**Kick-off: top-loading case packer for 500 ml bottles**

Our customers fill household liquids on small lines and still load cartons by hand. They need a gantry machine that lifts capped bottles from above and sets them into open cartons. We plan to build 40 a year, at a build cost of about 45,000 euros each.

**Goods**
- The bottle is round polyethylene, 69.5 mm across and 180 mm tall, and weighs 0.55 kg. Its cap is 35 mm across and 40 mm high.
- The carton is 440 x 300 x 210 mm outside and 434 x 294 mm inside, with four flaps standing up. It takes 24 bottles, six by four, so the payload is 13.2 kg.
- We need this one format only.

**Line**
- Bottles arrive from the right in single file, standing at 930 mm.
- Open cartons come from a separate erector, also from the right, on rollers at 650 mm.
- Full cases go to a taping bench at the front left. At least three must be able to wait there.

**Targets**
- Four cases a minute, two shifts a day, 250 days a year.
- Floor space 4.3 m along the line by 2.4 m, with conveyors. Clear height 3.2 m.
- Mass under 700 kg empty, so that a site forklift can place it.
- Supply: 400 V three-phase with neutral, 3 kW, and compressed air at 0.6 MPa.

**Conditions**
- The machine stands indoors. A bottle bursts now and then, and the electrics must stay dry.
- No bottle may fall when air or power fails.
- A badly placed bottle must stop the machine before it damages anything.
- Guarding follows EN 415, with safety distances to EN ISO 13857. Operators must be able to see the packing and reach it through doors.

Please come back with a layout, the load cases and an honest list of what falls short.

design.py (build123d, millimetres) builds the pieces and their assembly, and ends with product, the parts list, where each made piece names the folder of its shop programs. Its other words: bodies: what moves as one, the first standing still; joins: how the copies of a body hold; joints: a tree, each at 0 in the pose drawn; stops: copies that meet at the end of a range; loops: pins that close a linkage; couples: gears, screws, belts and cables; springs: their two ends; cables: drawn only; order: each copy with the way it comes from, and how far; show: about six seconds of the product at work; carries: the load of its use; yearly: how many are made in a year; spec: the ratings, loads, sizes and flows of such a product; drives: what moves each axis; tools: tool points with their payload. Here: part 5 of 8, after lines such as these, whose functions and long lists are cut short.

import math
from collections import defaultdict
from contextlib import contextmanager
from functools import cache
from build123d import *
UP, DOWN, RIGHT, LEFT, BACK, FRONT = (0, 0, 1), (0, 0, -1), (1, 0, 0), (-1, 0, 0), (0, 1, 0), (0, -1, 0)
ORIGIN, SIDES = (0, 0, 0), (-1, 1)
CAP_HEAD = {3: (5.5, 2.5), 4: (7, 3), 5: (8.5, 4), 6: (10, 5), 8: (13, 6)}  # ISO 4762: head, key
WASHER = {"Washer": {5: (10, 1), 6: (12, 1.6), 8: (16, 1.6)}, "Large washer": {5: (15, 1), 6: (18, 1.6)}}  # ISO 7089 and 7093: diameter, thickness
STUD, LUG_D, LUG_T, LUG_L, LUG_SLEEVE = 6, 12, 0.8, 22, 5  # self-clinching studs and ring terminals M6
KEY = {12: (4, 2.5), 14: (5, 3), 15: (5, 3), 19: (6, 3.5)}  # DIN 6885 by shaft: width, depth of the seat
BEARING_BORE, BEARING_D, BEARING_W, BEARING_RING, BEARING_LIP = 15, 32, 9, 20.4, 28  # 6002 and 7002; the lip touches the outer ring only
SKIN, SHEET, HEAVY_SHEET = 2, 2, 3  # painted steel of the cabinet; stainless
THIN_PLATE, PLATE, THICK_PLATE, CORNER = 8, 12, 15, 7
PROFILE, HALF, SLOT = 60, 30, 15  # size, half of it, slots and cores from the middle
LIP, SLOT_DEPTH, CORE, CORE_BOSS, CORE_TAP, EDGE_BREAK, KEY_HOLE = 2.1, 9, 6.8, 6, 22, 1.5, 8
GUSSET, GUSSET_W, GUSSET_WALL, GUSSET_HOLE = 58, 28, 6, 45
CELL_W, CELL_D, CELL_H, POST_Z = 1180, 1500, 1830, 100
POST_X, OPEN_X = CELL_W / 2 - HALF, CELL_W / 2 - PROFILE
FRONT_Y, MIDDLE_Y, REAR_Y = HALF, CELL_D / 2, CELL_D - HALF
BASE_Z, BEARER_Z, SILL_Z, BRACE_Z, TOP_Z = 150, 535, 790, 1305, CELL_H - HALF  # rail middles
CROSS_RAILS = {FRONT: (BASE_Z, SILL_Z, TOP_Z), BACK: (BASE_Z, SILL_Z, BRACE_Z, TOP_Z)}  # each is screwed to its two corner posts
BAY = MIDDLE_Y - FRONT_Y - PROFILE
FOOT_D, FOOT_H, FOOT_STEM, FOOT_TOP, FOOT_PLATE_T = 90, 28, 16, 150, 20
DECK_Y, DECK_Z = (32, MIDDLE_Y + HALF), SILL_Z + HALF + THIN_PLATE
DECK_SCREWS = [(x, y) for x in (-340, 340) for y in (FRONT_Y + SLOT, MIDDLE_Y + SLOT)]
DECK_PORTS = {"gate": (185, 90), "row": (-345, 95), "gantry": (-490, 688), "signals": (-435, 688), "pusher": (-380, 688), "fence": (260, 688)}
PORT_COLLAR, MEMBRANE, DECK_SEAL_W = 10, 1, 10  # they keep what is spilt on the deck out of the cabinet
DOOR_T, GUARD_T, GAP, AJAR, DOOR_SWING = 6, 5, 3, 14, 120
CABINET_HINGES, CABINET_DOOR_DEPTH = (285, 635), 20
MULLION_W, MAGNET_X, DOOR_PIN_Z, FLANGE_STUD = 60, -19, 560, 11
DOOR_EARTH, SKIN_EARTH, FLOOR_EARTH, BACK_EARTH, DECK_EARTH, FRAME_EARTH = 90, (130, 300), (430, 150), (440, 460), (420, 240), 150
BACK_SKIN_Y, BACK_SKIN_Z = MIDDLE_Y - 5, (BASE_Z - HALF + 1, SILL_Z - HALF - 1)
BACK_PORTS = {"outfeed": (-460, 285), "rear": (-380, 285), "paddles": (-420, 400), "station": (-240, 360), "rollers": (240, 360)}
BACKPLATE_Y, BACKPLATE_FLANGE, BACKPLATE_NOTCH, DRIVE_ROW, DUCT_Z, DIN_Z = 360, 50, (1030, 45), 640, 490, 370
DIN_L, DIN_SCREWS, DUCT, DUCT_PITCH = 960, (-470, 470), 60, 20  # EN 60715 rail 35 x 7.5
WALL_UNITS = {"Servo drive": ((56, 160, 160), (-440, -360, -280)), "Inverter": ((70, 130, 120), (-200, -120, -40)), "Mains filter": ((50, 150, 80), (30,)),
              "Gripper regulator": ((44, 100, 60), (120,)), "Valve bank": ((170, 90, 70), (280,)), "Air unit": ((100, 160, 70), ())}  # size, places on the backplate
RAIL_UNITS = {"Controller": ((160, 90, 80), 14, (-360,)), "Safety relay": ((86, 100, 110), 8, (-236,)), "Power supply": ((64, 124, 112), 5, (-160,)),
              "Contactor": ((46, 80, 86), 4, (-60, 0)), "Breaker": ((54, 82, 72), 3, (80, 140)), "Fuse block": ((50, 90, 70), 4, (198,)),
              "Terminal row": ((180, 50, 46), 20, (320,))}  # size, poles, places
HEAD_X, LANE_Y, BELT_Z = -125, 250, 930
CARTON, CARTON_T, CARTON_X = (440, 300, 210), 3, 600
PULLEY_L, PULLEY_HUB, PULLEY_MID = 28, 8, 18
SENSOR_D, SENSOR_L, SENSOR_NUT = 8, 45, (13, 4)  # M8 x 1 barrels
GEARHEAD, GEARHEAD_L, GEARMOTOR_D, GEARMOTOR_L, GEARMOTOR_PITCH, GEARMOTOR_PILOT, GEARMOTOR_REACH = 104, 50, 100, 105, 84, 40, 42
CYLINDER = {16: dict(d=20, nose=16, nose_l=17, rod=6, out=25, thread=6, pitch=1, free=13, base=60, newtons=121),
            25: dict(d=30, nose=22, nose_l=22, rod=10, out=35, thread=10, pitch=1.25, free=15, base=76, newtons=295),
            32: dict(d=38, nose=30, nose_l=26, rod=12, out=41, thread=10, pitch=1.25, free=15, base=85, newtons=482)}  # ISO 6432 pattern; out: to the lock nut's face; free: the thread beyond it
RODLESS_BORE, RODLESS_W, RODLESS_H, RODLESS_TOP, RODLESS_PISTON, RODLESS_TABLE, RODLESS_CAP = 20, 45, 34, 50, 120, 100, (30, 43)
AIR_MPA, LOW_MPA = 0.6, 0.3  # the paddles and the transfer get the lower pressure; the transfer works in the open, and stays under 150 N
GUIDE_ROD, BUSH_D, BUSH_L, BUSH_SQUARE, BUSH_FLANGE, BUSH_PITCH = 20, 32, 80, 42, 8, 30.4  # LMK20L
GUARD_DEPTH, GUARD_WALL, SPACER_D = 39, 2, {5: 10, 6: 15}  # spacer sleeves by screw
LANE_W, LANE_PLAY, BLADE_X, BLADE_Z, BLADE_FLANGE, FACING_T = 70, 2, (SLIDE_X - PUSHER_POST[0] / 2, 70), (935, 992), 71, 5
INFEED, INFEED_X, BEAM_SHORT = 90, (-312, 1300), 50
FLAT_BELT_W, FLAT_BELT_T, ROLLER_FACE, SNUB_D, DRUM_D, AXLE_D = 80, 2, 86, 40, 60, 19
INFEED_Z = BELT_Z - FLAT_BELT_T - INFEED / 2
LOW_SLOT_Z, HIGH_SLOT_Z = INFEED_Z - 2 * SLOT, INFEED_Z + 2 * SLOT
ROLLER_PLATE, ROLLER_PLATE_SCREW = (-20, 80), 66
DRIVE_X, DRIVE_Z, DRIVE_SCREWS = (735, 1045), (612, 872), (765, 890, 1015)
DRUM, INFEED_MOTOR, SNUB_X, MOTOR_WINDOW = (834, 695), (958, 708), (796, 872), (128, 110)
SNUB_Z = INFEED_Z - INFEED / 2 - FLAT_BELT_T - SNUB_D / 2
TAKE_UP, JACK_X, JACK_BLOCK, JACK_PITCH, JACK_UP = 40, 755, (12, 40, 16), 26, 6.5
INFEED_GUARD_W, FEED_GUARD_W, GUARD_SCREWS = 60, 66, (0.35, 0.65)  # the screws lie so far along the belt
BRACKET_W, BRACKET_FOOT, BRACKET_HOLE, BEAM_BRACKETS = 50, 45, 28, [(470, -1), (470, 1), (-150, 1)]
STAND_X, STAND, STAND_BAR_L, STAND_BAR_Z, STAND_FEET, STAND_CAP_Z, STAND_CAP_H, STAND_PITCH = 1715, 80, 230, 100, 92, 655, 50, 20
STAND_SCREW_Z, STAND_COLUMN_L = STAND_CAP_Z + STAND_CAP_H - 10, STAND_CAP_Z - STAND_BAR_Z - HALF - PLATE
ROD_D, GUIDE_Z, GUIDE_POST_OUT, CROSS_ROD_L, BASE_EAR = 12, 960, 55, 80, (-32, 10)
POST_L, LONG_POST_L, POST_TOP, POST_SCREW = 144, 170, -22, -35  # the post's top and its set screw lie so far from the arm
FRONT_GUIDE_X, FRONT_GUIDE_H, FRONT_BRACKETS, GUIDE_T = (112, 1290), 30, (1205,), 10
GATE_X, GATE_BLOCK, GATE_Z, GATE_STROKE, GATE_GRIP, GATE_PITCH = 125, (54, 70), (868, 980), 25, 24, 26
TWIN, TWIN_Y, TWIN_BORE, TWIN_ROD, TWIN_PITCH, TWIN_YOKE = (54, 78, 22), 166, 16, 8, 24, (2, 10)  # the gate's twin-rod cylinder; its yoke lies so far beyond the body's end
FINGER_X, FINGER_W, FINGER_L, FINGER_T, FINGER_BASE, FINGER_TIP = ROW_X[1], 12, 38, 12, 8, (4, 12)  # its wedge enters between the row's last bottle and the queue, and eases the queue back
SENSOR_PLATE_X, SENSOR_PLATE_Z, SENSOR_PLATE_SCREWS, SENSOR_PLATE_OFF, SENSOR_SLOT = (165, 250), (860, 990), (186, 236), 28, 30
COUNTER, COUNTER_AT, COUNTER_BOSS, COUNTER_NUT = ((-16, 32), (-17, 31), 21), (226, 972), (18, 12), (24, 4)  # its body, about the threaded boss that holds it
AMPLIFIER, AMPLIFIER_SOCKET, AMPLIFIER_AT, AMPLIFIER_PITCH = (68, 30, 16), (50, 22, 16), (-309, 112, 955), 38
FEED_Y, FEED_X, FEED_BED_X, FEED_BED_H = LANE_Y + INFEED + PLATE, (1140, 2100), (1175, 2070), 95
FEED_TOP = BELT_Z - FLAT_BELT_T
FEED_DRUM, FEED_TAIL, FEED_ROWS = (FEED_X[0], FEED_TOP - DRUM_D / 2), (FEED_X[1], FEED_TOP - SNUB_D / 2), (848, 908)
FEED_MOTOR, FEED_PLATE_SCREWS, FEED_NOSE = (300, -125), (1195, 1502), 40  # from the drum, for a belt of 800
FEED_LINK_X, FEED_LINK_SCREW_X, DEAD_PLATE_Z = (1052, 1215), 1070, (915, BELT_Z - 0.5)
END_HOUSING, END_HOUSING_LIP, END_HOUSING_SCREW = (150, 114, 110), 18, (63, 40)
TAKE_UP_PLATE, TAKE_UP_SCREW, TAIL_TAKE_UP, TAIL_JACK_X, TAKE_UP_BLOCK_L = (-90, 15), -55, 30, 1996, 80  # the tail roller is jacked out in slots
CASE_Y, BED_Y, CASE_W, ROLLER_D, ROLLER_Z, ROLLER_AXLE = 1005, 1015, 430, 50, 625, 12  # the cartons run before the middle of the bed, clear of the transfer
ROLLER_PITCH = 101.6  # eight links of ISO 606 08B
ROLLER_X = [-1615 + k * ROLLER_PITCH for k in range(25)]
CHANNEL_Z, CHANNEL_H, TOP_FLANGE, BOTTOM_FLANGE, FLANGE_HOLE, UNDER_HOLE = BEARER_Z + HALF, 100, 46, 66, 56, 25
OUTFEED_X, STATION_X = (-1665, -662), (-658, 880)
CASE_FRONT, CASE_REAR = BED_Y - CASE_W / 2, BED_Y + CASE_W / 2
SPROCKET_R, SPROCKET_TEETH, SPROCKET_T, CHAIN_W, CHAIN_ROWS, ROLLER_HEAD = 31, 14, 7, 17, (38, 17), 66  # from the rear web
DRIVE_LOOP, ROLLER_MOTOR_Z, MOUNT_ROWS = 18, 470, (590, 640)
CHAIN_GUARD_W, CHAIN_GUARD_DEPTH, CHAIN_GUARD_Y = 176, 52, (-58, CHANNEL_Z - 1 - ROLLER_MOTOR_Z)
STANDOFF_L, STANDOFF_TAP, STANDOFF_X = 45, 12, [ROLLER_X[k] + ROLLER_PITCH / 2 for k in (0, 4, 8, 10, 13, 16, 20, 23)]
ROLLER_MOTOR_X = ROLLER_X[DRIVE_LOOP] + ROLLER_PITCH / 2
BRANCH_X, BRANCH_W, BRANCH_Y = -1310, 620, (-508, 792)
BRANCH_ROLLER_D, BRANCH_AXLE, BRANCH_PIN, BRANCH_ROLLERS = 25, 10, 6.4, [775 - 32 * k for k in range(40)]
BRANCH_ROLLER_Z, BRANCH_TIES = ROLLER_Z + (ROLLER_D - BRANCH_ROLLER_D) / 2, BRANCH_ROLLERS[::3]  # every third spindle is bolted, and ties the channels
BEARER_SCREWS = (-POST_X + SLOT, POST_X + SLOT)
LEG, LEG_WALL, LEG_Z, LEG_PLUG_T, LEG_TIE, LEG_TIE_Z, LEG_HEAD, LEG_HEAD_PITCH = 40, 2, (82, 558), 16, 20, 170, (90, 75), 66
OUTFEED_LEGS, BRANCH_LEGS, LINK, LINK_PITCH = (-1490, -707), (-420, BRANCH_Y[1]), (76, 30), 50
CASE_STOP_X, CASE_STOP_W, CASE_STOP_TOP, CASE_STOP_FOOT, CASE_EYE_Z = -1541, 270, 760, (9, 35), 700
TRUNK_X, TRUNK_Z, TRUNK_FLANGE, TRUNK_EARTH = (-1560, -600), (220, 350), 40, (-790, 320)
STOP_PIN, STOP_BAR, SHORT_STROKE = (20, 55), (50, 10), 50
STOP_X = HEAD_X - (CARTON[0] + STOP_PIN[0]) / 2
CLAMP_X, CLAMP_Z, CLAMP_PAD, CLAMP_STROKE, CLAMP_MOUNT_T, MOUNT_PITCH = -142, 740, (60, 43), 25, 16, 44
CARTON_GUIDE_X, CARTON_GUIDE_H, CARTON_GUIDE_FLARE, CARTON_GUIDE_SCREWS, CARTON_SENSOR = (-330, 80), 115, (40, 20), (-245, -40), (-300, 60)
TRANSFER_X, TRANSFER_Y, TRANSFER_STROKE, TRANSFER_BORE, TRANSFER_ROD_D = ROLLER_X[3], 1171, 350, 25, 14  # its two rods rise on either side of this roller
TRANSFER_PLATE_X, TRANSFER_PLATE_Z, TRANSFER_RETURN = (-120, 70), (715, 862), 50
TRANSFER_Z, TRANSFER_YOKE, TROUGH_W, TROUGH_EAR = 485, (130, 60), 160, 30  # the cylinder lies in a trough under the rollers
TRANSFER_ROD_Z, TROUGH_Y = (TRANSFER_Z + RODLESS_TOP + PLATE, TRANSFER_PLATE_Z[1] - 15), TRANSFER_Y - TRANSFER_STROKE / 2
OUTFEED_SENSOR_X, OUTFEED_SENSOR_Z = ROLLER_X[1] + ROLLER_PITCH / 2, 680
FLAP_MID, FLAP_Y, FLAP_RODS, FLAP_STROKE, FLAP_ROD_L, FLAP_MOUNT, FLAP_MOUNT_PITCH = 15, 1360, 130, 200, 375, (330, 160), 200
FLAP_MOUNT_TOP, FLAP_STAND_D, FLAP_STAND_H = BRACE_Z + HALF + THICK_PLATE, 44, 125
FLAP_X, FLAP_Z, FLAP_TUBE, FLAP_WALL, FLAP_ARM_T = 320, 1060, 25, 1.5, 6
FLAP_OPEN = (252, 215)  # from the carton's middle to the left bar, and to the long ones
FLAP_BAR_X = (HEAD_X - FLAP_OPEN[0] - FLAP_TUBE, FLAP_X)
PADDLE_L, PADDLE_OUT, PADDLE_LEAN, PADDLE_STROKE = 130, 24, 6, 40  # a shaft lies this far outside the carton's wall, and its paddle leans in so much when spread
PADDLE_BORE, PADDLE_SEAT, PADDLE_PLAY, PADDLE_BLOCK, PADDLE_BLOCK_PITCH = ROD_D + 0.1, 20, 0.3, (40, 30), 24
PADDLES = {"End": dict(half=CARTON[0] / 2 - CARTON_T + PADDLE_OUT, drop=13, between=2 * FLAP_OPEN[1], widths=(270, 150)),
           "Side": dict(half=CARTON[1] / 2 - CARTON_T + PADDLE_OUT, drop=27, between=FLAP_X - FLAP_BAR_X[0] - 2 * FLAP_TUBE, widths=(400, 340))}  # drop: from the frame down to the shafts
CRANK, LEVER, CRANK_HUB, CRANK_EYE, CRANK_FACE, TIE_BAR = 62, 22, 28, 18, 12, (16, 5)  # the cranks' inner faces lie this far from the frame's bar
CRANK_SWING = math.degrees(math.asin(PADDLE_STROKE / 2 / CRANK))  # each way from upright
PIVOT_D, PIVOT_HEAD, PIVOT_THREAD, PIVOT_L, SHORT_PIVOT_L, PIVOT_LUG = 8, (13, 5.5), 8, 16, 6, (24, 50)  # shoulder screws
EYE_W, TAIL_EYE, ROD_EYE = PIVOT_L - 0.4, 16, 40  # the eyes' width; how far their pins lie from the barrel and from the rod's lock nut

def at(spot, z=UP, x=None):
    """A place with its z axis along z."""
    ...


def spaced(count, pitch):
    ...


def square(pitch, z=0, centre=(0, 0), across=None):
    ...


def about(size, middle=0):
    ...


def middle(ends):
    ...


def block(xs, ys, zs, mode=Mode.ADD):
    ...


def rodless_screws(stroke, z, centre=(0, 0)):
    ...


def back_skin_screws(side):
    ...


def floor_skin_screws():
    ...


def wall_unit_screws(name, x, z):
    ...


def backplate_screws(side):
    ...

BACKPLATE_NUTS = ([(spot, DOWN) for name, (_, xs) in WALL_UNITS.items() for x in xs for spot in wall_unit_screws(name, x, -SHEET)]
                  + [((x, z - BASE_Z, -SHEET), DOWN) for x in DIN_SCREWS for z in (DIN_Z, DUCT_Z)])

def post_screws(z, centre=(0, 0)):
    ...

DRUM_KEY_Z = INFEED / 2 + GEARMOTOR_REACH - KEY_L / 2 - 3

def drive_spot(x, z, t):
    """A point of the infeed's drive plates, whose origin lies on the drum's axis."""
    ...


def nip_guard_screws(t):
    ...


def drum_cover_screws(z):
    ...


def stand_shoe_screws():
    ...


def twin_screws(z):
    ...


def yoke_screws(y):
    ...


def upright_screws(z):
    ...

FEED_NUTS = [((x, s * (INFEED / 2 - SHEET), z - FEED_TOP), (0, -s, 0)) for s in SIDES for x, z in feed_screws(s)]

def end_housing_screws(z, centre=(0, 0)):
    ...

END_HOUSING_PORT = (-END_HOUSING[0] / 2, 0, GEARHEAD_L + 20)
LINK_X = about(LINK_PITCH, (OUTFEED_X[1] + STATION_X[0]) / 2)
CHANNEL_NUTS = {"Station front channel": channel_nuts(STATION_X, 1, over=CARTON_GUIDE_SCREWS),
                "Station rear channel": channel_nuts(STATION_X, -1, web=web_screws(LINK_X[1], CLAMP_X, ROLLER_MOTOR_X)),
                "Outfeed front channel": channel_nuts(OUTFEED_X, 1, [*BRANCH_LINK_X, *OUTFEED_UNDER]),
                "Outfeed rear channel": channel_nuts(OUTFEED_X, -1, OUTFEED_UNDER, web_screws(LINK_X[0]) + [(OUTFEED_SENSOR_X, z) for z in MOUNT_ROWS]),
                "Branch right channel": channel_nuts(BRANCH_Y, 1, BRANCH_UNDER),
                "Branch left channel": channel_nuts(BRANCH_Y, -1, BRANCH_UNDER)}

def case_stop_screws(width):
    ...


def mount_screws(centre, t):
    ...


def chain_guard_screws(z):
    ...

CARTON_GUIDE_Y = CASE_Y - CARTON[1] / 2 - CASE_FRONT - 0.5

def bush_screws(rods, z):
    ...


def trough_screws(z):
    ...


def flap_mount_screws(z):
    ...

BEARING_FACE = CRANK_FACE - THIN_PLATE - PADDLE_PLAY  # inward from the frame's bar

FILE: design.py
CARTON_FLAP = CARTON[1] / 2 - CARTON_T


def make_carton():
    long, wide, high = CARTON
    with BuildPart() as carton:
        block(about(long), about(wide), (0, high))
        block(about(long - 2 * CARTON_T), about(wide - 2 * CARTON_T), (2 * CARTON_T, high), Mode.SUBTRACT)
    return carton.part


def carton_flap(length):
    """It bends outward about its crease, the x axis."""
    with BuildPart() as flap:
        block(about(length - 6 * CARTON_T), (0, CARTON_T), (0, CARTON_FLAP))
    return flap.part


def make_long_flap():
    return carton_flap(CARTON[0])


def make_short_flap():
    return carton_flap(CARTON[1])


# ======== Assembly: each copy's place, body and step
# Threads in metal on the gantry, the head, the drives and the cylinders are set with medium thread locker; none goes near acrylic.

PLACES, BODIES = defaultdict(list), defaultdict(list, frame=[])
JOINS, JOINTS, STOPS, COUPLES, SPRINGS, LOOPS, DRIVES, ORDER = [], [], [], [], [], [], [], []
NOW = {"body": "frame", "steps": ORDER, "last part": 0}
HERE, CHAINS = Location(), {}


def point(place, spot):
    return (place * Pos(spot)).position


def heading(place, way=UP):
    return point(place, way) - place.position


def plain(vector):
    return [round(v, 4) + 0 for v in vector]


def copy(piece, place, body=None):
    PLACES[piece].append(place)
    name = f"{piece}-{len(PLACES[piece])}"
    BODIES[body or NOW["body"]].append(name)
    return name


def step(names, way=UP, travel=50, **how):
    NOW["steps"].append({"put": list(names), **(how or {"from": plain(way), "travel": travel})})


def fit(piece, place, way=None, travel=50, body=None, **how):
    """Puts one copy on, by default down its own z axis."""
    name = copy(piece, place, body)
    NOW["last part"] = len(NOW["steps"])
    step([name], way or heading(place), travel, **how)
    return name


def fit_unit(parts, place, way=None, travel=50):
    """Puts the (piece, body) parts of a bought unit on together."""
    names = [copy(piece, place, body) for piece, body in parts]
    step(names, way or heading(place), travel)
    return names


@contextmanager
def on(body):
    before, NOW["body"] = NOW["body"], body
    yield
    NOW["body"] = before


@contextmanager
def bench(name, way=UP, travel=100, **how):
    """What is fitted in here is built aside, and then put on as one."""
    before, NOW["steps"] = NOW["steps"], []
    yield
    ORDER.append({"group": name, "steps": NOW["steps"]})
    NOW["steps"], NOW["last part"] = before, len(before)
    step(["@" + name], way, travel, **how)


def screws(piece, spots, out=UP, place=HERE, slot=None, nut=None, washer=None, clear=10):
    """Screws that bear at spots. slot: (grip, the slot's direction) gives them hammer nuts, which go in before the part; nut: the grip to a hexagon nut.

    A washer lies under the nut, or under the head if there is no nut."""
    d, length = map(int, piece.rpartition("M")[2].split("x"))
    way, seats = heading(place, out), [point(place, spot) for spot in spots]
    side, packing = heading(place, heading(at(ORIGIN, out), RIGHT)), WASHER[washer][d][1] if washer else 0

    def put(name, height, toward, travel):
        step([copy(name, at(spot + toward * height, toward, side)) for spot in seats], toward, travel)

    for spot in seats if slot else ():
        under = spot - way * (slot[0] + LIP)
        name = copy("Hammer nut", at(under, way, heading(place, slot[1])))
        NOW["steps"].insert(NOW["last part"], {"put": [name], "from": plain(way), "travel": 12, "turn": {"at": plain(under), "axis": plain(way), "angle": 90}})
    if washer and not nut:
        put(f"{washer} M{d}", 0, way, clear)
    put(piece, 0 if nut else packing, way, length + clear)
    if washer and nut:
        put(f"{washer} M{d}", nut, -way, length)
    if nut:
        put(f"Nut M{d}", nut + packing, -way, length)


def clinched(piece, place, d, seats, way=None, travel=50):
    """Puts on a sheet with the clinch nuts that were pressed into it; seats: (spot, the way that its face looks)."""
    with bench(f"{piece.lower()} {len(PLACES[piece]) + 1}", way or heading(place), travel):
        sheet = fit(piece, place)
        for spot, out in seats:
            join("press", fit(f"Clinch nut M{d}", place * at(spot, out), travel=10), sheet)
    return sheet


def stud(sheet, place, travel=20):
    join("press", fit("Stud M6x12", place, -heading(place), travel), sheet)


def earth_stud(sheet, place):
    """place lies on the sheet's far face, and the lead leaves along its x."""
    stud(sheet, place)
    fit("Earth lug", place * Pos(0, 0, SKIN), travel=20)
    fit("Nut M6", place * Pos(0, 0, SKIN + LUG_T), travel=20)


def join(kind, first, *others):
    JOINS.extend([first, other, kind] for other in others)


def hinge(name, spot, axis, base=None, **more):
    JOINTS.append({"name": name, "type": "hinge", "on": base or NOW["body"], "moves": name, "at": plain(spot), "axis": plain(axis), **more})


def slide(name, body, spot, axis, travel, base="frame", **more):
    JOINTS.append({"name": name, "type": "slide", "on": base, "moves": body, "at": plain(spot), "axis": plain(axis), "range": list(travel), **more})


def couple(follows, leads, between, **how):
    COUPLES.append({"follows": follows, "drive": leads, "between": between, **how})


def drive(joint, by, rated, peak, speed, **more):
    DRIVES.append({"joint": joint, "by": by, "rated": rated, "peak": peak, "speed": speed, **more})


def gusset(corner, first, second, second_slot=UP):
    place = at(corner, second, first)
    fit("Gusset", place, (Vector(first) + Vector(second)).normalized())
    screws("Cap screw M6x12", [(GUSSET_HOLE, 0, GUSSET_WALL)], UP, place, (GUSSET_WALL, RIGHT), clear=28)
    screws("Cap screw M6x12", [(GUSSET_WALL, 0, GUSSET_HOLE)], RIGHT, place, (GUSSET_WALL, second_slot), clear=28)


def foot(x, y, under):
    fit("Nut M16", at((x, y, under), DOWN))
    fit("Levelling foot", Pos(x, y, 0), DOWN, 120)


def bearing(place, shaft, inner=None, outer=None, way=None, kind="Bearing", travel=60):
    rings = fit_unit([(kind + " inner", inner), (kind + " outer", outer)], place, way, travel)
    if shaft:  # on the ball screws the inner rings slide on, and a nut or a circlip keeps them
        join("press", rings[0], shaft)
    return rings[1]


def wheel(piece, place, bore, body, way=None, screw_z=PULLEY_MID, travel=50):
    """A keyed pulley or sprocket, with the set screw that bears on its key."""
    name = fit(piece, place, way, travel, body)
    with on(body):
        screws("Set screw M5x8", [(bore / 2 + KEY[bore][0] - KEY[bore][1] + 8, 0, screw_z)], RIGHT, place)
    return name


def sensor(piece, face, look, nut_at, nut_way):
    fit(piece, at(face, -Vector(look)), travel=SENSOR_L + 5)
    fit("Sensor nut", at(nut_at, nut_way), travel=32)


def fit_cover(piece, place, spots, depth, screw):
    """A folded guard on spacers, over a plate whose face lies on z = 0 of place."""
    spacers = [at(point(place, (x, y, 0)), heading(place)) for x, y, _ in spots]
    step([copy(f"Spacer M5x{depth - SHEET}", spacer) for spacer in spacers], heading(place))
    fit(piece, place, travel=depth + 20)
    screws(screw, [(x, y, depth) for x, y, _ in spots], UP, place)


def air_drive(joint, parts, newtons, speed):
    drive(joint, parts, round(0.7 * newtons), round(0.9 * newtons), speed)


def cylinder(joint, kind, place, bore, stroke, speed, out=0):
    """Screws it in by its nose, with its rod so far out, and gives the place of what the rod carries."""
    parts = [copy(kind + " cylinder", place), copy(kind + " piston", place * Pos(0, 0, out), joint)]
    step(parts, -heading(place), 70 + out)
    slide(joint, joint, place.position, heading(place), (-out, stroke - out))
    air_drive(joint, parts, CYLINDER[bore]["newtons"], speed)
    return place * Pos(0, 0, CYLINDER[bore]["out"] + out)


def butted_rail(piece, start, way, length):
    """The heads of the screws in its ends slide down the posts' slots, and are tightened through the posts."""
    place = at(start, way)
    with bench(f"{piece.lower()} {len(PLACES[piece]) + 1}", UP, CELL_H + PROFILE - start[2]):
        fit(piece, place)
        for z, out in ((-LIP, DOWN), (length + LIP, UP)):
            screws("Button screw M8x20", [(s * SLOT, SLOT, z) for s in SIDES], out, place)


def fit_frame():
    under = POST_Z - FOOT_PLATE_T
    for end, y in (("Front", FRONT_Y), ("Rear", REAR_Y)):
        for s, side in zip(SIDES, ("left", "right")):
            with bench(f"{end.lower()} {side} post"):
                fit(f"{end} {side} post", Pos(s * POST_X, y, POST_Z))
                fit("Foot plate", Pos(s * POST_X, y, under), DOWN)
                screws("Cap screw M8x40", [(s * POST_X + k * SLOT, y + k * SLOT, under) for k in SIDES], DOWN)
                foot(s * POST_X, y, under)
    for s, side in zip(SIDES, ("left", "right")):
        x = s * POST_X
        butted_rail("Side rail", (x, PROFILE, BASE_Z), BACK, CELL_D - 2 * PROFILE)
        fit(f"Middle {side} post", Pos(x, MIDDLE_Y, BASE_Z + HALF), (s, 0, 0), 80)
        gusset((x - s * SLOT, MIDDLE_Y - HALF, BASE_Z + HALF), FRONT, UP)
        for y, z in ((FRONT_Y, SILL_Z), (MIDDLE_Y, BEARER_Z)):
            butted_rail("Bay rail", (x, y + HALF, z), BACK, BAY)
    for y, z in [(y, z) for y, end in ((FRONT_Y, FRONT), (REAR_Y, BACK)) for z in CROSS_RAILS[end]] + [(MIDDLE_Y, SILL_Z)]:
        butted_rail("Cross rail", (-OPEN_X, y, z), RIGHT, 2 * OPEN_X)
    for s in SIDES:
        butted_rail("Side rail", (s * POST_X, PROFILE, TOP_Z), BACK, CELL_D - 2 * PROFILE)
        for y, k in ((FRONT_Y, 1), (MIDDLE_Y, -1), (MIDDLE_Y, 1), (REAR_Y, -1)):
            gusset((s * (POST_X - SLOT), y + k * HALF, TOP_Z - HALF), (0, k, 0), DOWN)
        for y, z in ((FRONT_Y + SLOT, TOP_Z), (REAR_Y - SLOT, TOP_Z), (REAR_Y - SLOT, BRACE_Z)):
            gusset((s * OPEN_X, y, z - HALF), (-s, 0, 0), DOWN)

def fit_cabinet():
    fit("Mullion", Pos(0, 0, BASE_Z + HALF), FRONT, 80)
    for z, out in ((BASE_Z + HALF + SHEET, UP), (SILL_Z - HALF - SHEET, DOWN)):
        screws("Button screw M6x8", [(0, FRONT_Y + SLOT, z)], out, slot=(SHEET, RIGHT))
    fit("Pot magnet", at((MAGNET_X, CABINET_DOOR_DEPTH, CABINET_HINGES[1]), FRONT))
    screws("Cap screw M4x6", [(MAGNET_X, CABINET_DOOR_DEPTH + SHEET, CABINET_HINGES[1])], BACK)
    place = Pos(0, 0, BASE_Z - HALF - SKIN)
    with bench("floor skin", DOWN, 40):
        earth_stud(fit("Floor skin", place), place * Pos(*FLOOR_EARTH, 0) * Rot(0, 0, 90))
    screws("Button screw M6x8", floor_skin_screws(), DOWN, place, (SKIN, BACK))
    place = at((0, BACK_SKIN_Y, BASE_Z), FRONT)
    with bench("back skin", BACK):
        earth_stud(fit("Back skin", place), at((BACK_EARTH[0], BACK_SKIN_Y + SKIN, BACK_EARTH[1]), FRONT, UP))
    for s in SIDES:
        screws("Button screw M6x8", back_skin_screws(s), (-s, 0, 0), place, (SKIN, BACK))
    for x, z in BACK_PORTS.values():
        fit("Skin bush", at((x, BACK_SKIN_Y + SKIN, z), BACK))
    place = at((0, BACKPLATE_Y, BASE_Z), FRONT)
    with bench("control panel", UP, 700):
        plate = clinched("Backplate", place, 4, BACKPLATE_NUTS)
        join("clamp", fit("Edge trim", Pos(0, BACKPLATE_Y + SHEET / 2, SILL_Z - BACKPLATE_NOTCH[1])), plate)
        for name, (_, xs) in WALL_UNITS.items():
            for x in xs:
                fit(name, place * Pos(x, DRIVE_ROW - BASE_Z, 0))
                screws("Cap screw M4x8", wall_unit_screws(name, x, 2), UP, place)
        for piece, z, t in (("Wiring duct", DUCT_Z, 2), ("DIN rail", DIN_Z, 1)):
            rail = fit(piece, place * Pos(0, z - BASE_Z, 0))
            screws("Cap screw M4x8", [(x, z - BASE_Z, t) for x in DIN_SCREWS], UP, place)
        for name, (_, _, xs) in RAIL_UNITS.items():
            for x in xs:
                join("snap", fit(name, place * Pos(x, DIN_Z - BASE_Z, 0)), rail)
    for s in SIDES:
        screws("Button screw M6x8", backplate_screws(s), (-s, 0, 0), place, (SHEET, UP))
    fit("Deck", Pos(0, 0, DECK_Z - THIN_PLATE), FRONT, 800)
    screws("Button screw M6x16", [(x, y, DECK_Z) for x, y in DECK_SCREWS], slot=(THIN_PLATE, RIGHT))
    for x, y in DECK_PORTS.values():
        fit("Deck bush", Pos(x, y, DECK_Z))
    for s, rail in zip(SIDES, ("Bay rail-1", "Bay rail-3")):
        join("glue", fit("Deck seal", Pos(s * (OPEN_X - 1 + DECK_SEAL_W / 2), middle((FRONT_Y, MIDDLE_Y)), DECK_Z - THIN_PLATE)), rail)
    for place, slot in ((at((*DECK_EARTH, DECK_Z - THIN_PLATE), DOWN), None), (at((FRAME_EARTH, FRONT_Y + SLOT, BASE_Z + HALF), UP, BACK), (LUG_T, BACK))):
        fit("Earth lug", place, travel=80)  # the anodising is scraped off under it
        screws("Button screw M6x8", [(0, 0, LUG_T)], UP, place, slot, clear=70)


def roller_name(k):
    return "rollers" if k == DRIVE_LOOP else f"roller {k + 1}"


def chain_loop(k):
    """The chain between roller k and the next, riveted endless."""
    CHAINS[k] = fit("Drive chain" if k == DRIVE_LOOP else "Chain loop", at((ROLLER_X[k], CASE_REAR - CHAIN_ROWS[k % 2], ROLLER_Z), FRONT), in_place="wound")


def side_channel(piece, place, way=UP):
    clinched(piece, place, 6, CHANNEL_NUTS[piece], way, 80)


def roller_bed(name, ends):
    rollers = [k for k, x in enumerate(ROLLER_X) if ends[0] < x < ends[1]]
    side_channel(name + " rear channel", Pos(ends[0], CASE_REAR, CHANNEL_Z))
    for k in rollers:
        fit_unit([("Roller spindle", None), ("Roller", roller_name(k)), ("Roller head", roller_name(k))], at((ROLLER_X[k], CASE_REAR, ROLLER_Z), FRONT), travel=70)
        hinge(roller_name(k), (ROLLER_X[k], BED_Y, ROLLER_Z), FRONT)
    for k in rollers[:-1]:
        if k != DRIVE_LOOP:
            chain_loop(k)
    posts = [x for x in STANDOFF_X if ends[0] < x < ends[1]]
    for x in posts:
        fit("Standoff", at((x, CASE_REAR - HEAVY_SHEET, ROLLER_Z), FRONT), travel=70)
    screws("Button screw M6x12", [(x, CASE_REAR, ROLLER_Z) for x in posts], BACK)
    fit(name + " chain cover", Pos(0, CASE_REAR, CHANNEL_Z), FRONT, CASE_W)
    screws("Button screw M6x12", [(x, CASE_REAR - HEAVY_SHEET - STANDOFF_L - SHEET, ROLLER_Z) for x in posts], FRONT)
    side_channel(name + " front channel", Pos(ends[0], CASE_FRONT, CHANNEL_Z), FRONT)
    for y, out in ((CASE_REAR, BACK), (CASE_FRONT, FRONT)):
        screws("Hex bolt M8x16", [(ROLLER_X[k], y, ROLLER_Z) for k in rollers], out)


def leg_frame(place, width, tie):
    """Two legs with their heads, plugs and tie, TIG welded; x runs along the conveyor."""
    cross = fit(tie, place * at((0, LEG + HEAVY_SHEET - width / 2, LEG_TIE_Z), BACK), UP)
    legs = []
    for turn in (0, 180):
        edge = place * Rot(0, 0, turn) * Pos(0, -width / 2, 0)
        stem = edge * Pos(0, HEAVY_SHEET + LEG / 2, LEG_Z[0])
        leg = fit("Leg", stem, heading(edge, FRONT))
        join("weld", leg, cross, fit("Leg plug", stem, DOWN), fit("Leg head", edge * Pos(0, 0, CHANNEL_Z), heading(edge, FRONT)))
        legs.append((leg, edge, stem.position))
    return legs


def screw_legs(legs):
    for _, edge, _ in legs:
        for x in about(LEG_HEAD_PITCH):
            screws("Cap screw M6x12", [(x, UNDER_HOLE, CHANNEL_Z - HEAVY_SHEET)], DOWN, edge, clear=LEG_HEAD[1] + 10)


def fit_case_stop(piece, place, width, look):
    """Its eye tells that a case has come up to it."""
    face, back = [point(place, (0, y, CASE_EYE_Z - CHANNEL_Z)) for y in (HEAVY_SHEET, 0)[::look[1]]]
    fit(piece, place, DOWN, CASE_STOP_TOP - CHANNEL_Z + 10)
    screws("Cap screw M6x12", case_stop_screws(width), DOWN, place)
    sensor("Photo eye", face, heading(place, look), back, -heading(place, look))


def fit_carton_conveyors():
    with bench("outfeed stand", LEFT):
        legs = [leg for x in OUTFEED_LEGS for leg in leg_frame(Pos(x, BED_Y, 0), CASE_W, "Outfeed leg tie")]
        web = CASE_FRONT + HEAVY_SHEET + LEG
        trunk = fit("Cable trunk", Pos(TRUNK_X[0], web, TRUNK_Z[0]), BACK)
        join("weld", trunk, legs[0][0], legs[2][0])
        earth_stud(trunk, at((TRUNK_EARTH[0], web, TRUNK_EARTH[1]), BACK))
        for _, _, stem in legs:
            foot(stem.X, stem.Y, LEG_Z[0] - LEG_PLUG_T)
    with bench("outfeed bed"):
        roller_bed("Outfeed", OUTFEED_X)
    screw_legs(legs)
    with bench("station bed", RIGHT, 1300):
        roller_bed("Station", STATION_X)
    flange_rows = about(CASE_W - 2 * FLANGE_HOLE, BED_Y)
    screws("Cap screw M6x10", [(x, y, CHANNEL_Z + HEAVY_SHEET) for x in BEARER_SCREWS for y in flange_rows], slot=(HEAVY_SHEET, BACK))
    fit("Link plate", at((middle(LINK_X), CASE_REAR, MOUNT_ROWS[0]), BACK))
    screws("Cap screw M6x10", [(x, CASE_REAR + HEAVY_SHEET, MOUNT_ROWS[0]) for x in LINK_X], BACK)

    place = at((ROLLER_MOTOR_X, CASE_REAR + THIN_PLATE, ROLLER_MOTOR_Z), FRONT)
    with bench("roller drive", BACK):
        fit("Roller motor plate", place)
        motor = fit_unit([("Gearmotor", None), ("Gearmotor shaft", "roller motor")], place, BACK)
        screws("Cap screw M8x20", square(GEARMOTOR_PITCH, THIN_PLATE), UP, place)
        sprocket = wheel("Drive sprocket", place * Pos(0, 0, THIN_PLATE + CHAIN_ROWS[0] + SPROCKET_T / 2 - PULLEY_L), BEARING_BORE, "roller motor", screw_z=5)
    screws("Cap screw M6x16", mount_screws(ROLLER_MOTOR_Z, 0), DOWN, place, washer="Washer")
    hinge("roller motor", place.position, FRONT)
    for k in sorted(range(len(ROLLER_X) - 1), key=lambda k: abs(k - DRIVE_LOOP)):  # the drive passes outward from the motor
        if k not in CHAINS:
            chain_loop(k)
        led, leader = (k, k + 1) if k < DRIVE_LOOP else (k + 1, k)
        couple(roller_name(led), roller_name(leader), [f"Roller head-{led + 1}", f"Roller head-{leader + 1}"], belt=CHAINS[k])
    couple("roller motor", "rollers", [sprocket, f"Roller head-{DRIVE_LOOP + 1}"], belt=CHAINS[DRIVE_LOOP])
    drive("rollers", motor, 16, 24, 600)
    fit_cover("Chain guard", place * Pos(0, 0, THIN_PLATE), chain_guard_screws(0), CHAIN_GUARD_DEPTH, "Cap screw M5x60")

    legs = []
    for k, y in enumerate(BRANCH_LEGS):
        with bench(f"branch stand {k + 1}", FRONT):
            legs += leg_frame(at((BRANCH_X, y, 0), UP, BACK), BRANCH_W, "Branch leg tie")
            for _, _, stem in legs[-2:]:
                foot(stem.X, stem.Y, LEG_Z[0] - LEG_PLUG_T)
    left, right = about(BRANCH_W, BRANCH_X)
    with bench("branch bed"):
        side_channel("Branch right channel", at((right, BRANCH_Y[0], CHANNEL_Z), UP, BACK))
        for k, y in enumerate(BRANCH_ROLLERS, 1):
            fit_unit([("Branch spindle" if y in BRANCH_TIES else "Plain spindle", None), ("Branch roller", f"branch roller {k}")], at((right, y, BRANCH_ROLLER_Z), LEFT), travel=70)
            hinge(f"branch roller {k}", (BRANCH_X, y, BRANCH_ROLLER_Z), RIGHT)
        side_channel("Branch left channel", at((left, BRANCH_Y[0], CHANNEL_Z), UP, BACK), LEFT)
        for x, out in ((left, LEFT), (right, RIGHT)):
            screws("Hex bolt M6x16", [(x, y, BRANCH_ROLLER_Z) for y in BRANCH_TIES], out)
    screw_legs(legs)
    fit_case_stop("Outfeed stop", at((CASE_STOP_X, BED_Y, CHANNEL_Z), UP, BACK), CASE_W, FRONT)
    fit_case_stop("Branch stop", Pos(BRANCH_X, BRANCH_Y[0], CHANNEL_Z), BRANCH_W, BACK)


def ball_bushes(place, rods):
    for s in SIDES:
        for way in (DOWN, UP):  # two to a rod, flange to flange, bear the overhanging frame; the lower one reaches through the mount
            fit("Ball bush", place * at((s * rods, 0, BUSH_FLANGE), way), UP, BUSH_L)
    screws("Cap screw M5x30", bush_screws(rods, 2 * BUSH_FLANGE), UP, place)


def fit_transfer():
    """A plate on two rods that rise between the rollers pushes a full case onto the branch."""
    back = (OUTFEED_SENSOR_X, CASE_REAR + HEAVY_SHEET, OUTFEED_SENSOR_Z)
    fit("Eye bracket", at(back, FRONT), BACK)
    screws("Cap screw M6x10", [(*back[:2], z) for z in MOUNT_ROWS], BACK)
    sensor("Photo eye", (OUTFEED_SENSOR_X, CASE_REAR - 10, OUTFEED_SENSOR_Z), FRONT, back, BACK)
    place, carriage = [Pos(TRANSFER_X, y, TRANSFER_Z) for y in (TROUGH_Y, TRANSFER_Y)]
    with bench("transfer drive", DOWN):
        fit("Transfer mount", place)
        parts = [copy("Transfer cylinder", place), copy("Transfer carriage", carriage, "transfer")]
        step(parts, UP, 100)
        screws("Cap screw M5x60", rodless_screws(TRANSFER_STROKE, RODLESS_CAP[1]), UP, place, nut=RODLESS_CAP[1] + SHEET)
        with on("transfer"):
            fit("Transfer yoke", carriage * Pos(0, 0, RODLESS_TOP))
            screws("Cap screw M6x25", post_screws(RODLESS_TOP + PLATE), UP, carriage)
    screws("Cap screw M6x12", trough_screws(CHANNEL_Z - TRANSFER_Z - SHEET), DOWN, place)
    with on("transfer"):
        with bench("transfer plate", UP, 160):
            plate = fit("Transfer plate", Pos(TRANSFER_X, TRANSFER_Y - TRANSFER_ROD_D / 2, TRANSFER_PLATE_Z[0]))
            join("weld", plate, *[fit("Transfer rod", Pos(x, TRANSFER_Y, TRANSFER_ROD_Z[0]), BACK, 70) for x in about(ROLLER_PITCH, TRANSFER_X)])
        screws("Cap screw M8x25", [(x, 0, RODLESS_TOP) for x in about(ROLLER_PITCH)], DOWN, carriage, clear=RODLESS_TOP + 10)
    slide("transfer", "transfer", carriage.position, FRONT, (0, TRANSFER_STROKE))
    air_drive("transfer", parts, CYLINDER[TRANSFER_BORE]["newtons"] * LOW_MPA / AIR_MPA, 300)


def pivot_spot(kind, face, along):
    """Where a paddle cylinder's tail is pinned, on the inner face of its bar."""
    c, pair = CYLINDER[25], PADDLES[kind]
    closed = TAIL_EYE + c["base"] + PADDLE_STROKE + c["out"] + ROD_EYE
    return face + along * (pair["half"] - PADDLE_STROKE / 2 - closed) + Vector(UP) * (CRANK * math.cos(math.radians(CRANK_SWING)) - pair["drop"])


def fit_paddles(kind, face, along, inward):
    """Two paddles, folded in, and the cylinder that spreads them. It lies along the bar whose lower inner edge passes through face."""
    pair, name, up = PADDLES[kind], kind.lower(), Vector(UP)
    barrel, rod, link, shafts = name + " cylinder", name + " paddles", name + " tie bar", [f"{name} paddle {k}" for k in (1, 2)]

    def leaning(angle):
        return up * math.cos(math.radians(angle)) + along * math.sin(math.radians(angle))

    axes = [face + along * (s * pair["half"]) - up * pair["drop"] for s in (1, -1)]
    for s, body, axis, arm in zip((1, -1), shafts, axes, ("Paddle crank", "Paddle lever")):
        ends = [(axis, inward), (axis + inward * pair["between"], -inward)]
        with bench(body, DOWN):
            with on(body):
                shaft = fit(kind + " paddle shaft", at(axis, inward))
                blade = at(axis + inward * (Vector(HEAD_X, CASE_Y) - face).dot(inward), inward, -leaning(s * (PADDLE_LEAN + 2 * CRANK_SWING))) * Rot(90, 0, 0)
                join("weld", fit(kind + " paddle", blade, heading(blade, RIGHT)), shaft)
                place = at(axis + inward * (CRANK_FACE - THIN_PLATE), inward, leaning(s * CRANK_SWING) * s)
                fit(arm, place, -inward)
                screws("Set screw M5x8", [(0, ROD_D / 2 + 8, THIN_PLATE / 2)], BACK, place)
            for end, way in ends:
                fit("Paddle bearing", at(end + way * BEARING_FACE, way, up.cross(way) * (1 if kind == "End" else -1)), -way)
        spots = [end - way * (FLAP_TUBE / 2) + along * x + up * (pair["drop"] + FLAP_WALL) for end, way in ends for x in about(PADDLE_BLOCK_PITCH)]
        screws("Cap screw M5x50", spots, nut=FLAP_WALL + sum(p["drop"] for p in PADDLES.values()), washer="Large washer", clear=FLAP_TUBE + 5)
        hinge(body, axis, inward)
    pins = [axis + inward * CRANK_FACE + leaning(s * CRANK_SWING) * s * reach for axis, s, reach in zip([*axes, axes[0]], (1, -1, 1), (LEVER, LEVER, CRANK))]
    tail, c = pivot_spot(kind, face, along) + inward * CRANK_FACE, CYLINDER[25]
    fit(kind + " tie bar", at((pins[0] + pins[1] + inward * (SHORT_PIVOT_L - TIE_BAR[1])) / 2, inward, pins[0] - pins[1]), body=link, path=[plain(along * -35), [0, 0, -150]])
    for spot, body in zip(pins, shafts):
        fit("Short pivot screw", at(spot, inward), body=body, path=[plain(inward * 20), plain(along * 35), [0, 0, -150]])
    place = at(tail + inward * (PIVOT_L / 2) + along * (TAIL_EYE + c["base"] + PADDLE_STROKE), along, -inward)
    with bench(barrel):
        parts = [copy("Paddle cylinder", place, barrel), copy("Paddle piston", place * Pos(0, 0, PADDLE_STROKE), rod)]
        step(parts)
        fit("Rod eye", place * Pos(0, 0, c["out"] + PADDLE_STROKE), body=rod)
    for spot, body in ((pins[2], shafts[0]), (tail, None)):
        fit("Pivot screw", at(spot, inward), body=body)
    hinge(link, pins[0], inward, shafts[0])
    hinge(barrel, tail, inward)
    slide(rod, rod, place.position, along, (-PADDLE_STROKE, 0), barrel)
    LOOPS.extend({"between": bodies, "at": plain(spot), "axis": plain(inward)} for bodies, spot in (([rod, shafts[0]], pins[2]), ([link, shafts[1]], pins[1])))
    air_drive(rod, parts, c["newtons"] * LOW_MPA / AIR_MPA, 150)


def fit_flap_frame():
    z, reach = FLAP_Z + FLAP_TUBE / 2, FLAP_TUBE / 2
    front, rear = [fit("Flap long bar", at((FLAP_BAR_X[0], CASE_Y + s * (FLAP_OPEN[1] + reach), z), RIGHT, UP), UP) for s in SIDES]
    left, right = [fit("Flap cross bar", at((x - s * reach, CASE_Y - FLAP_OPEN[1], z), BACK, UP), UP) for s, x in zip(SIDES, FLAP_BAR_X)]
    for bar in (left, right):
        join("weld", bar, front, rear)
    join("weld", fit("Flap arm", Pos(FLAP_MID, FLAP_Y, FLAP_Z), BACK), rear)
    pairs = [("End", Vector(HEAD_X, CASE_Y - FLAP_OPEN[1], FLAP_Z), Vector(RIGHT), Vector(BACK)), ("Side", Vector(FLAP_X - FLAP_TUBE, CASE_Y, FLAP_Z), Vector(FRONT), Vector(LEFT))]
    for bar, (kind, face, along, inward) in zip((front, right), pairs):
        join("weld", fit("Pivot lug", at(pivot_spot(kind, face, along), inward, UP), UP), bar)
    for pair in pairs:
        fit_paddles(*pair)


def fit_carton_stations():
    place = Pos(STOP_X, BED_Y, CHANNEL_Z - STOP_BAR[1])
    fit("Stop bar", place, DOWN)
    screws("Cap screw M6x12", [(STOP_X, y, CHANNEL_Z + HEAVY_SHEET) for y in about(CASE_W - 2 * FLANGE_HOLE, BED_Y)])
    fit("Stop pin", cylinder("carton stop", "Carton", place * Rot(0, 0, -90), 25, SHORT_STROKE, 200), travel=80, body="carton stop")

    place = at((CLAMP_X, CASE_REAR + CLAMP_MOUNT_T, CLAMP_Z), FRONT)
    fit("Clamp mount", place, BACK)
    screws("Cap screw M6x25", mount_screws(CLAMP_Z, 0), DOWN, place, washer="Washer")
    fit("Clamp pad", cylinder("carton clamp", "Clamp", place * Rot(0, 0, -90), 16, CLAMP_STROKE, 200), body="carton clamp")  # its stroke ends 1.5 into the card
    top, (x, up), y = CHANNEL_Z + CHANNEL_H, CARTON_SENSOR, CASE_FRONT + CARTON_GUIDE_Y
    with bench("carton guide"):
        fit("Carton guide", Pos(CARTON_GUIDE_X[0], CASE_FRONT, top))
        sensor("Photo eye", (x, y, top + up), BACK, (x, y - HEAVY_SHEET, top + up), FRONT)
    screws("Button screw M6x12", [(x, CASE_FRONT + TOP_FLANGE / 2, top + HEAVY_SHEET) for x in CARTON_GUIDE_SCREWS], washer="Washer")

    fit_transfer()
    top = Pos(FLAP_MID, FLAP_Y, FLAP_MOUNT_TOP)
    fit("Flap mount", top * Pos(0, 0, -THICK_PLATE))
    screws("Cap screw M6x25", flap_mount_screws(0), UP, top, (THICK_PLATE, RIGHT), washer="Washer")
    fit("Cylinder stand", top)
    cylinder("flap frame", "Flap", top * at((0, 0, FLAP_STAND_H), DOWN), 32, FLAP_STROKE, 300, FLAP_STROKE)
    ball_bushes(top, FLAP_RODS)
    with on("flap frame"):
        fit("Push rod", Pos(FLAP_MID, FLAP_Y, FLAP_Z + FLAP_ARM_T), DOWN)
        for s in SIDES:
            fit("Flap rod", Pos(FLAP_MID + s * FLAP_RODS, FLAP_Y, FLAP_Z + FLAP_ARM_T), UP, FLAP_ROD_L)
        with bench("flap frame", DOWN):
            fit_flap_frame()
        screws("Cap screw M8x20", [(FLAP_MID + x, FLAP_Y, FLAP_Z) for x in spaced(3, FLAP_RODS)], DOWN)


def beam_side(s, t=0, lane=LANE_Y):
    return lane + s * (INFEED / 2 + t)


def into_beam(screw, s, t, spots, **more):
    screws(screw, [(x, beam_side(s, t), z) for x, z in spots], (0, s, 0), slot=(t, RIGHT), **more)


def into_bed(screw, s, t, xs, zs=FEED_ROWS, **more):
    screws(screw, [(x, beam_side(s, t, FEED_Y), z) for x in xs for z in zs], (0, s, 0), **more)


def belt_idler(name, piece, x, z, lane=LANE_Y, crossed=False):
    place, (conveyor, drum) = at((x, lane, z), BACK), ("Infeed", "Drive drum-1") if lane == LANE_Y else ("Feed", "Drive drum-2")
    with bench(name, FRONT):
        axle = fit("Roller axle", place)
        roller = fit(piece, place, travel=100, body=name)
        for way in (UP, DOWN):
            join("press", bearing(place * at(ORIGIN, way) * Pos(0, 0, ROLLER_FACE / 2 - BEARING_W), axle, outer=name), roller)
    hinge(name, place.position, FRONT)
    couple(name, conveyor.lower(), [roller, drum], belt=conveyor + " belt-1", crossed=crossed)


def jack_bolt(place, reach, side=LEFT):
    """Its nut is tightened against this side of the block, and locks it."""
    fit("Nut M6", place * at((side[0] * JACK_BLOCK[0] / 2, 0, JACK_UP), side), heading(place))
    screws("Hex bolt M6x60", [(reach - 60, 0, JACK_UP)], LEFT, place)


def drum_drive(joint, drum, shaft, belt):
    """A gear motor and a drum on the rear plate of a belt conveyor, and the toothed belt between them."""
    body, keyed = joint + " motor", at(shaft.position, BACK)
    motor = [copy("Gearmotor", shaft), copy("Gearmotor shaft", keyed, body)]
    step(motor, FRONT)
    screws("Cap screw M8x25", square(GEARMOTOR_PITCH, PLATE), UP, shaft)
    with bench(joint + " drum", FRONT):
        roll = fit("Drive drum", drum, body=joint)
        for way in (UP, DOWN):
            bearing(drum * at(ORIGIN, way) * Pos(0, 0, INFEED / 2), roll, joint)
        fit("Key 5", drum * Pos(0, 0, DRUM_KEY_Z), LEFT, body=joint)
    pulleys = [wheel("Infeed pulley", keyed * Pos(0, 0, PLATE + 1), BEARING_BORE, body), wheel("Infeed pulley", drum * Pos(0, 0, INFEED / 2 + PLATE + 1), BEARING_BORE, joint)]
    hinge(joint, drum.position, FRONT)
    hinge(body, shaft.position, FRONT)
    couple(body, joint, pulleys, belt=fit(belt, at(point(drum, (0, 0, INFEED / 2 + PLATE + 1 + PULLEY_MID)), FRONT), in_place="wound"))
    drive(joint, motor, 6, 12, 600)  # the inverter limits the torque to what the toothed belt bears


def fit_infeed_conveyor():
    fit("Infeed beam", at((INFEED_X[0] + BEAM_SHORT, LANE_Y, INFEED_Z), RIGHT))
    for name, plate, x, k, face, upper in zip(("head roller", "tail roller"), ("Roller plate", "Tail roller plate"), INFEED_X, (1, -1), (FRONT, BACK), (HIGH_SLOT_Z, INFEED_Z)):
        belt_idler(name, "End roller", x, INFEED_Z)
        for s in SIDES:
            fit(plate, at((x, beam_side(s, THIN_PLATE * (s == k)), INFEED_Z), face, (k, 0, 0)), (0, s, 0))
            into_beam("Button screw M6x16", s, THIN_PLATE, [(x + k * ROLLER_PLATE_SCREW, z) for z in (LOW_SLOT_Z, upper)])
            screws("Cap screw M8x20", [(x, beam_side(s, THIN_PLATE), INFEED_Z)], (0, s, 0))

    def drive_plate(s, piece):
        fit(piece, at((DRUM[0], beam_side(s, PLATE * (s > 0)), DRUM[1]), FRONT), (0, s, 0))
        into_beam("Cap screw M6x20", s, PLATE, [(x, LOW_SLOT_Z) for x in DRIVE_SCREWS])

    drive_plate(1, "Infeed rear plate")
    drum_drive("infeed", at((DRUM[0], LANE_Y, DRUM[1]), BACK, LEFT), at((INFEED_MOTOR[0], beam_side(1), INFEED_MOTOR[1]), BACK, LEFT), "Drum belt")
    for k, x in enumerate(SNUB_X, 1):
        belt_idler(f"snub roller {k}", "Snub roller", x, SNUB_Z, crossed=True)
    drive_plate(-1, "Infeed front plate")
    for s in SIDES:
        screws("Cap screw M8x25", [(x, beam_side(s, PLATE), SNUB_Z) for x in SNUB_X], (0, s, 0), washer="Washer")
        place = at((JACK_X, beam_side(s, PLATE), SNUB_Z), (0, s, 0))
        fit("Jack block", place)
        screws("Cap screw M5x25", [(0, y, JACK_BLOCK[2]) for y in about(JACK_PITCH)], UP, place)
        jack_bolt(place, SNUB_X[0] - JACK_X - CAP_HEAD[8][0] / 2)
    place = PLACES["Infeed front plate"][0] * Pos(0, 0, PLATE)
    fit("Drum cover", place)
    screws("Button screw M4x12", drum_cover_screws(GUARD_T), UP, place)
    fit("Infeed belt", at((DRUM[0], LANE_Y, DRUM[1]), FRONT), in_place="threaded")
    rear = PLACES["Infeed rear plate"][0]
    fit_belt_guard("Infeed belt guard", rear, drive_spot(*INFEED_MOTOR, 0))
    with bench("nip guard", DOWN, 240):
        trough = fit("Nip guard", rear * Pos(0, 0, PLATE))
        join("weld", trough, *[fit("Nip sleeve", rear * Pos(spot), travel=100) for spot in nip_guard_screws(PLATE)])
    screws("Cap screw M5x110", nip_guard_screws(0), DOWN, rear)


def fit_belt_guard(piece, plate, to):
    fit_cover(piece, plate * at(ORIGIN, DOWN, to), [(k * math.hypot(*to), 0, 0) for k in GUARD_SCREWS], GUARD_DEPTH, "Cap screw M5x50")


def fit_feed_conveyor():
    clinched("Feed bed", Pos(0, FEED_Y, FEED_TOP), 6, FEED_NUTS)
    front, rear = [at((FEED_DRUM[0], beam_side(s, PLATE * (s > 0), FEED_Y), FEED_DRUM[1]), FRONT) for s in SIDES]
    motor = rear * Pos(*FEED_MOTOR, PLATE)
    fit("Feed rear plate", rear, BACK)
    into_bed("Sunk screw M6x20", 1, PLATE, FEED_PLATE_SCREWS)
    drum_drive("feed", at((FEED_DRUM[0], FEED_Y, FEED_DRUM[1]), BACK, LEFT), at(motor.position, BACK, UP), "Feed drum belt")
    fit("Feed front plate", front)
    into_bed("Sunk screw M6x20", -1, PLATE, FEED_PLATE_SCREWS[:1])
    belt_idler("feed tail roller", "Snub roller", *FEED_TAIL, FEED_Y)
    for s in SIDES:
        fit("Take up plate", at((FEED_TAIL[0], beam_side(s, THIN_PLATE * (s > 0), FEED_Y), FEED_TAIL[1]), FRONT), (0, s, 0))
        into_bed("Cap screw M6x16", s, THIN_PLATE, [FEED_TAIL[0] + TAKE_UP_SCREW], washer="Washer")
        into_bed("Cap screw M8x20", s, THIN_PLATE, FEED_TAIL[:1], FEED_TAIL[1:])
        place = at((TAIL_JACK_X, beam_side(s, 0, FEED_Y), middle(FEED_ROWS)), (0, s, 0))
        fit("Tail jack block", place)
        into_bed("Cap screw M6x25", s, JACK_BLOCK[2], [TAIL_JACK_X], washer="Washer")
        jack_bolt(place, FEED_TAIL[0] + TAKE_UP_PLATE[0] - TAIL_JACK_X, RIGHT)
    fit("Feed belt", at((FEED_DRUM[0], FEED_Y, FEED_DRUM[1]), FRONT), in_place="threaded")
    fit_belt_guard("Feed belt guard", rear, (*FEED_MOTOR, 0))
    fit_cover("End housing", motor, end_housing_screws(0), END_HOUSING[2], "Cap screw M5x120")
    fit("Skin bush", motor * at(END_HOUSING_PORT, LEFT))

def fit_stand():
    shoe = Pos(STAND_X, FEED_Y, STAND_BAR_Z + HALF)
    bar = fit("Stand bar", at((STAND_X, FEED_Y - STAND_BAR_L / 2, STAND_BAR_Z), BACK))
    with bench("stand column"):
        column = fit("Stand column", shoe * Pos(0, 0, PLATE))
        fit("Stand shoe", shoe, DOWN)
        screws("Cap screw M8x20", square(STAND / 2, 8.5), DOWN, shoe)
        for place in [shoe * Rot(0, 0, turn) * Pos(x, -STAND / 2, PLATE) for turn in range(0, 360, 90) for x in about(STAND / 2)]:
            join("snap", fit("Slot cover", place, heading(place, FRONT)), column)
        fit("Stand cap", Pos(STAND_X, FEED_Y, STAND_CAP_Z))
        screws("Cap screw M8x70", square(STAND / 2, STAND_CAP_Z + STAND_CAP_H, (STAND_X, FEED_Y)))
    screws("Cap screw M6x20", stand_shoe_screws(), UP, shoe, (PLATE, BACK))
    for s in SIDES:
        join("press", fit("End cap", at((STAND_X, FEED_Y + s * STAND_BAR_L / 2, STAND_BAR_Z), (0, s, 0))), bar)
        foot(STAND_X, FEED_Y + s * STAND_FEET, STAND_BAR_Z - HALF)
        fit("Nut M16", shoe * Pos(0, s * STAND_FEET, 0))


def fit_infeed():
    with bench("infeed conveyor", RIGHT, 1000):
        fit_infeed_conveyor()
    for x, s in BEAM_BRACKETS:
        fit("Beam bracket", at((x, beam_side(s), DECK_Z), UP, (s, 0, 0)), (0, s, 0))
        into_beam("Cap screw M6x10", s, HEAVY_SHEET, [(x, INFEED_Z)])
        screws("Cap screw M6x10", [(x, beam_side(s, BRACKET_HOLE), DECK_Z + HEAVY_SHEET)])
    with bench("feed conveyor", BACK):
        fit_feed_conveyor()
    into_beam("Cap screw M6x20", 1, PLATE, [(FEED_LINK_SCREW_X, z) for z in (LOW_SLOT_Z, HIGH_SLOT_Z)])
    with bench("feed stand", FRONT):
        fit_stand()
    for s in SIDES:
        fit("Stand plate", at((STAND_X, beam_side(s, THIN_PLATE * (s > 0), FEED_Y), STAND_SCREW_Z), FRONT), (0, s, 0))
        into_bed("Button screw M6x16", s, THIN_PLATE, about(STAND / 2, STAND_X), FEED_ROWS[:1])
        screws("Cap screw M6x20", [(x, beam_side(s, THIN_PLATE, FEED_Y), STAND_SCREW_Z) for x in about(STAND_PITCH, STAND_X)], (0, s, 0))
    place = at(AMPLIFIER_AT, FRONT)
    fit("Sensor upright", Pos(0, 0, DECK_Z))
    screws("Button screw M6x12", upright_screws(DECK_Z + HEAVY_SHEET))
    fit_unit([("Amplifier socket", None), ("Sensor amplifier", None)], place)
    screws("Cap screw M3x20", [(x, 0, AMPLIFIER_SOCKET[2]) for x in about(AMPLIFIER_PITCH)], UP, place)


def lane_guide(name, s, lane, z, strips, arms, rows=(), post="Long guide post"):
    """A guide on its arms and heads, lowered onto the posts.

    arms: (x, the guide's thickness there, what lies under the base); rows: (xs, z) of the screws that hold its strip on its bar."""
    out, face = (0, s, 0), lane + s * LANE_W / 2 + LANE_PLAY * (s > 0)
    posts = [(x, beam_side(s, under + GUIDE_POST_OUT, lane)) for x, _, under in arms]
    for x, y in posts:
        place = at((x, y - s * GUIDE_POST_OUT, LOW_SLOT_Z if lane == LANE_Y else FEED_ROWS[0]), out)
        fit("Bracket base", place)
        screws("Button screw M6x16", [(BASE_EAR[0], 0, BASE_EAR[1])], UP, place, (BASE_EAR[1], RIGHT) if lane == LANE_Y else None)
        fit(post, Pos(x, y, z + POST_TOP), travel=LONG_POST_L)
        fit("Base knob", place * Pos(0, 0, GUIDE_POST_OUT + ROD_D / 2))
    with bench(name):
        for piece, place in strips:
            fit(piece, place)
        for xs, height in rows:
            screws("Sunk screw M5x20", [(x, face, height) for x in xs], (0, -s, 0))
        for (x, y), (_, thick, _) in zip(posts, arms):
            fit("Guide arm", at((x, face + s * thick, z), out))
            screws("Sunk screw M5x20" if thick == GUIDE_T else "Sunk screw M5x35", [(x, face, z)], (0, -s, 0))
            fit("Bracket head", at((x, y, z), UP, (s, 0, 0)), out)
            fit("Star knob", Pos(x, y, z + ROD_D / 2))
    screws("Set screw M6x10", [(x, y + s * (ROD_D / 2 + 10), z + POST_SCREW) for x, y in posts], out)


def fit_gate():
    place = Pos(GATE_X, TWIN_Y, GATE_Z[1])
    with bench("gate", FRONT):
        fit("Gate block", at((GATE_X, beam_side(-1), GUIDE_Z), FRONT))
        parts = fit_unit([("Gate cylinder", None), ("Gate piston", "gate")], place)
        screws("Cap screw M4x35", twin_screws(TWIN[2]), UP, place)
        with on("gate"):
            fit("Gate finger", place * Pos(0, TWIN_YOKE[1], 0))
            screws("Cap screw M4x16", yoke_screws(TWIN_YOKE[1] + FINGER_BASE), BACK, place)
    into_beam("Cap screw M6x30", -1, GATE_GRIP, [(x, HIGH_SLOT_Z) for x in about(GATE_PITCH, GATE_X)])
    slide("gate", "gate", point(place, (TWIN_PITCH / 2, 0, TWIN[2] / 2)), BACK, (0, GATE_STROKE))
    air_drive("gate", parts, 2 * CYLINDER[TWIN_BORE]["newtons"], 250)
    spots, place = [(x, INFEED_Z) for x in SENSOR_PLATE_SCREWS], at((COUNTER_AT[0], beam_side(-1, SENSOR_PLATE_OFF), COUNTER_AT[1]), FRONT)
    with bench("counter", FRONT):
        fit("Sensor plate", place)
        fit("Bottle counter", place, BACK)
        fit("Counter nut", place * Pos(0, 0, HEAVY_SHEET))
        step([copy(f"Spacer M6x{SENSOR_PLATE_OFF}", at((x, beam_side(-1), z), FRONT)) for x, z in spots], BACK)
    into_beam("Cap screw M6x40", -1, SENSOR_PLATE_OFF + HEAVY_SHEET, spots, washer="Washer")
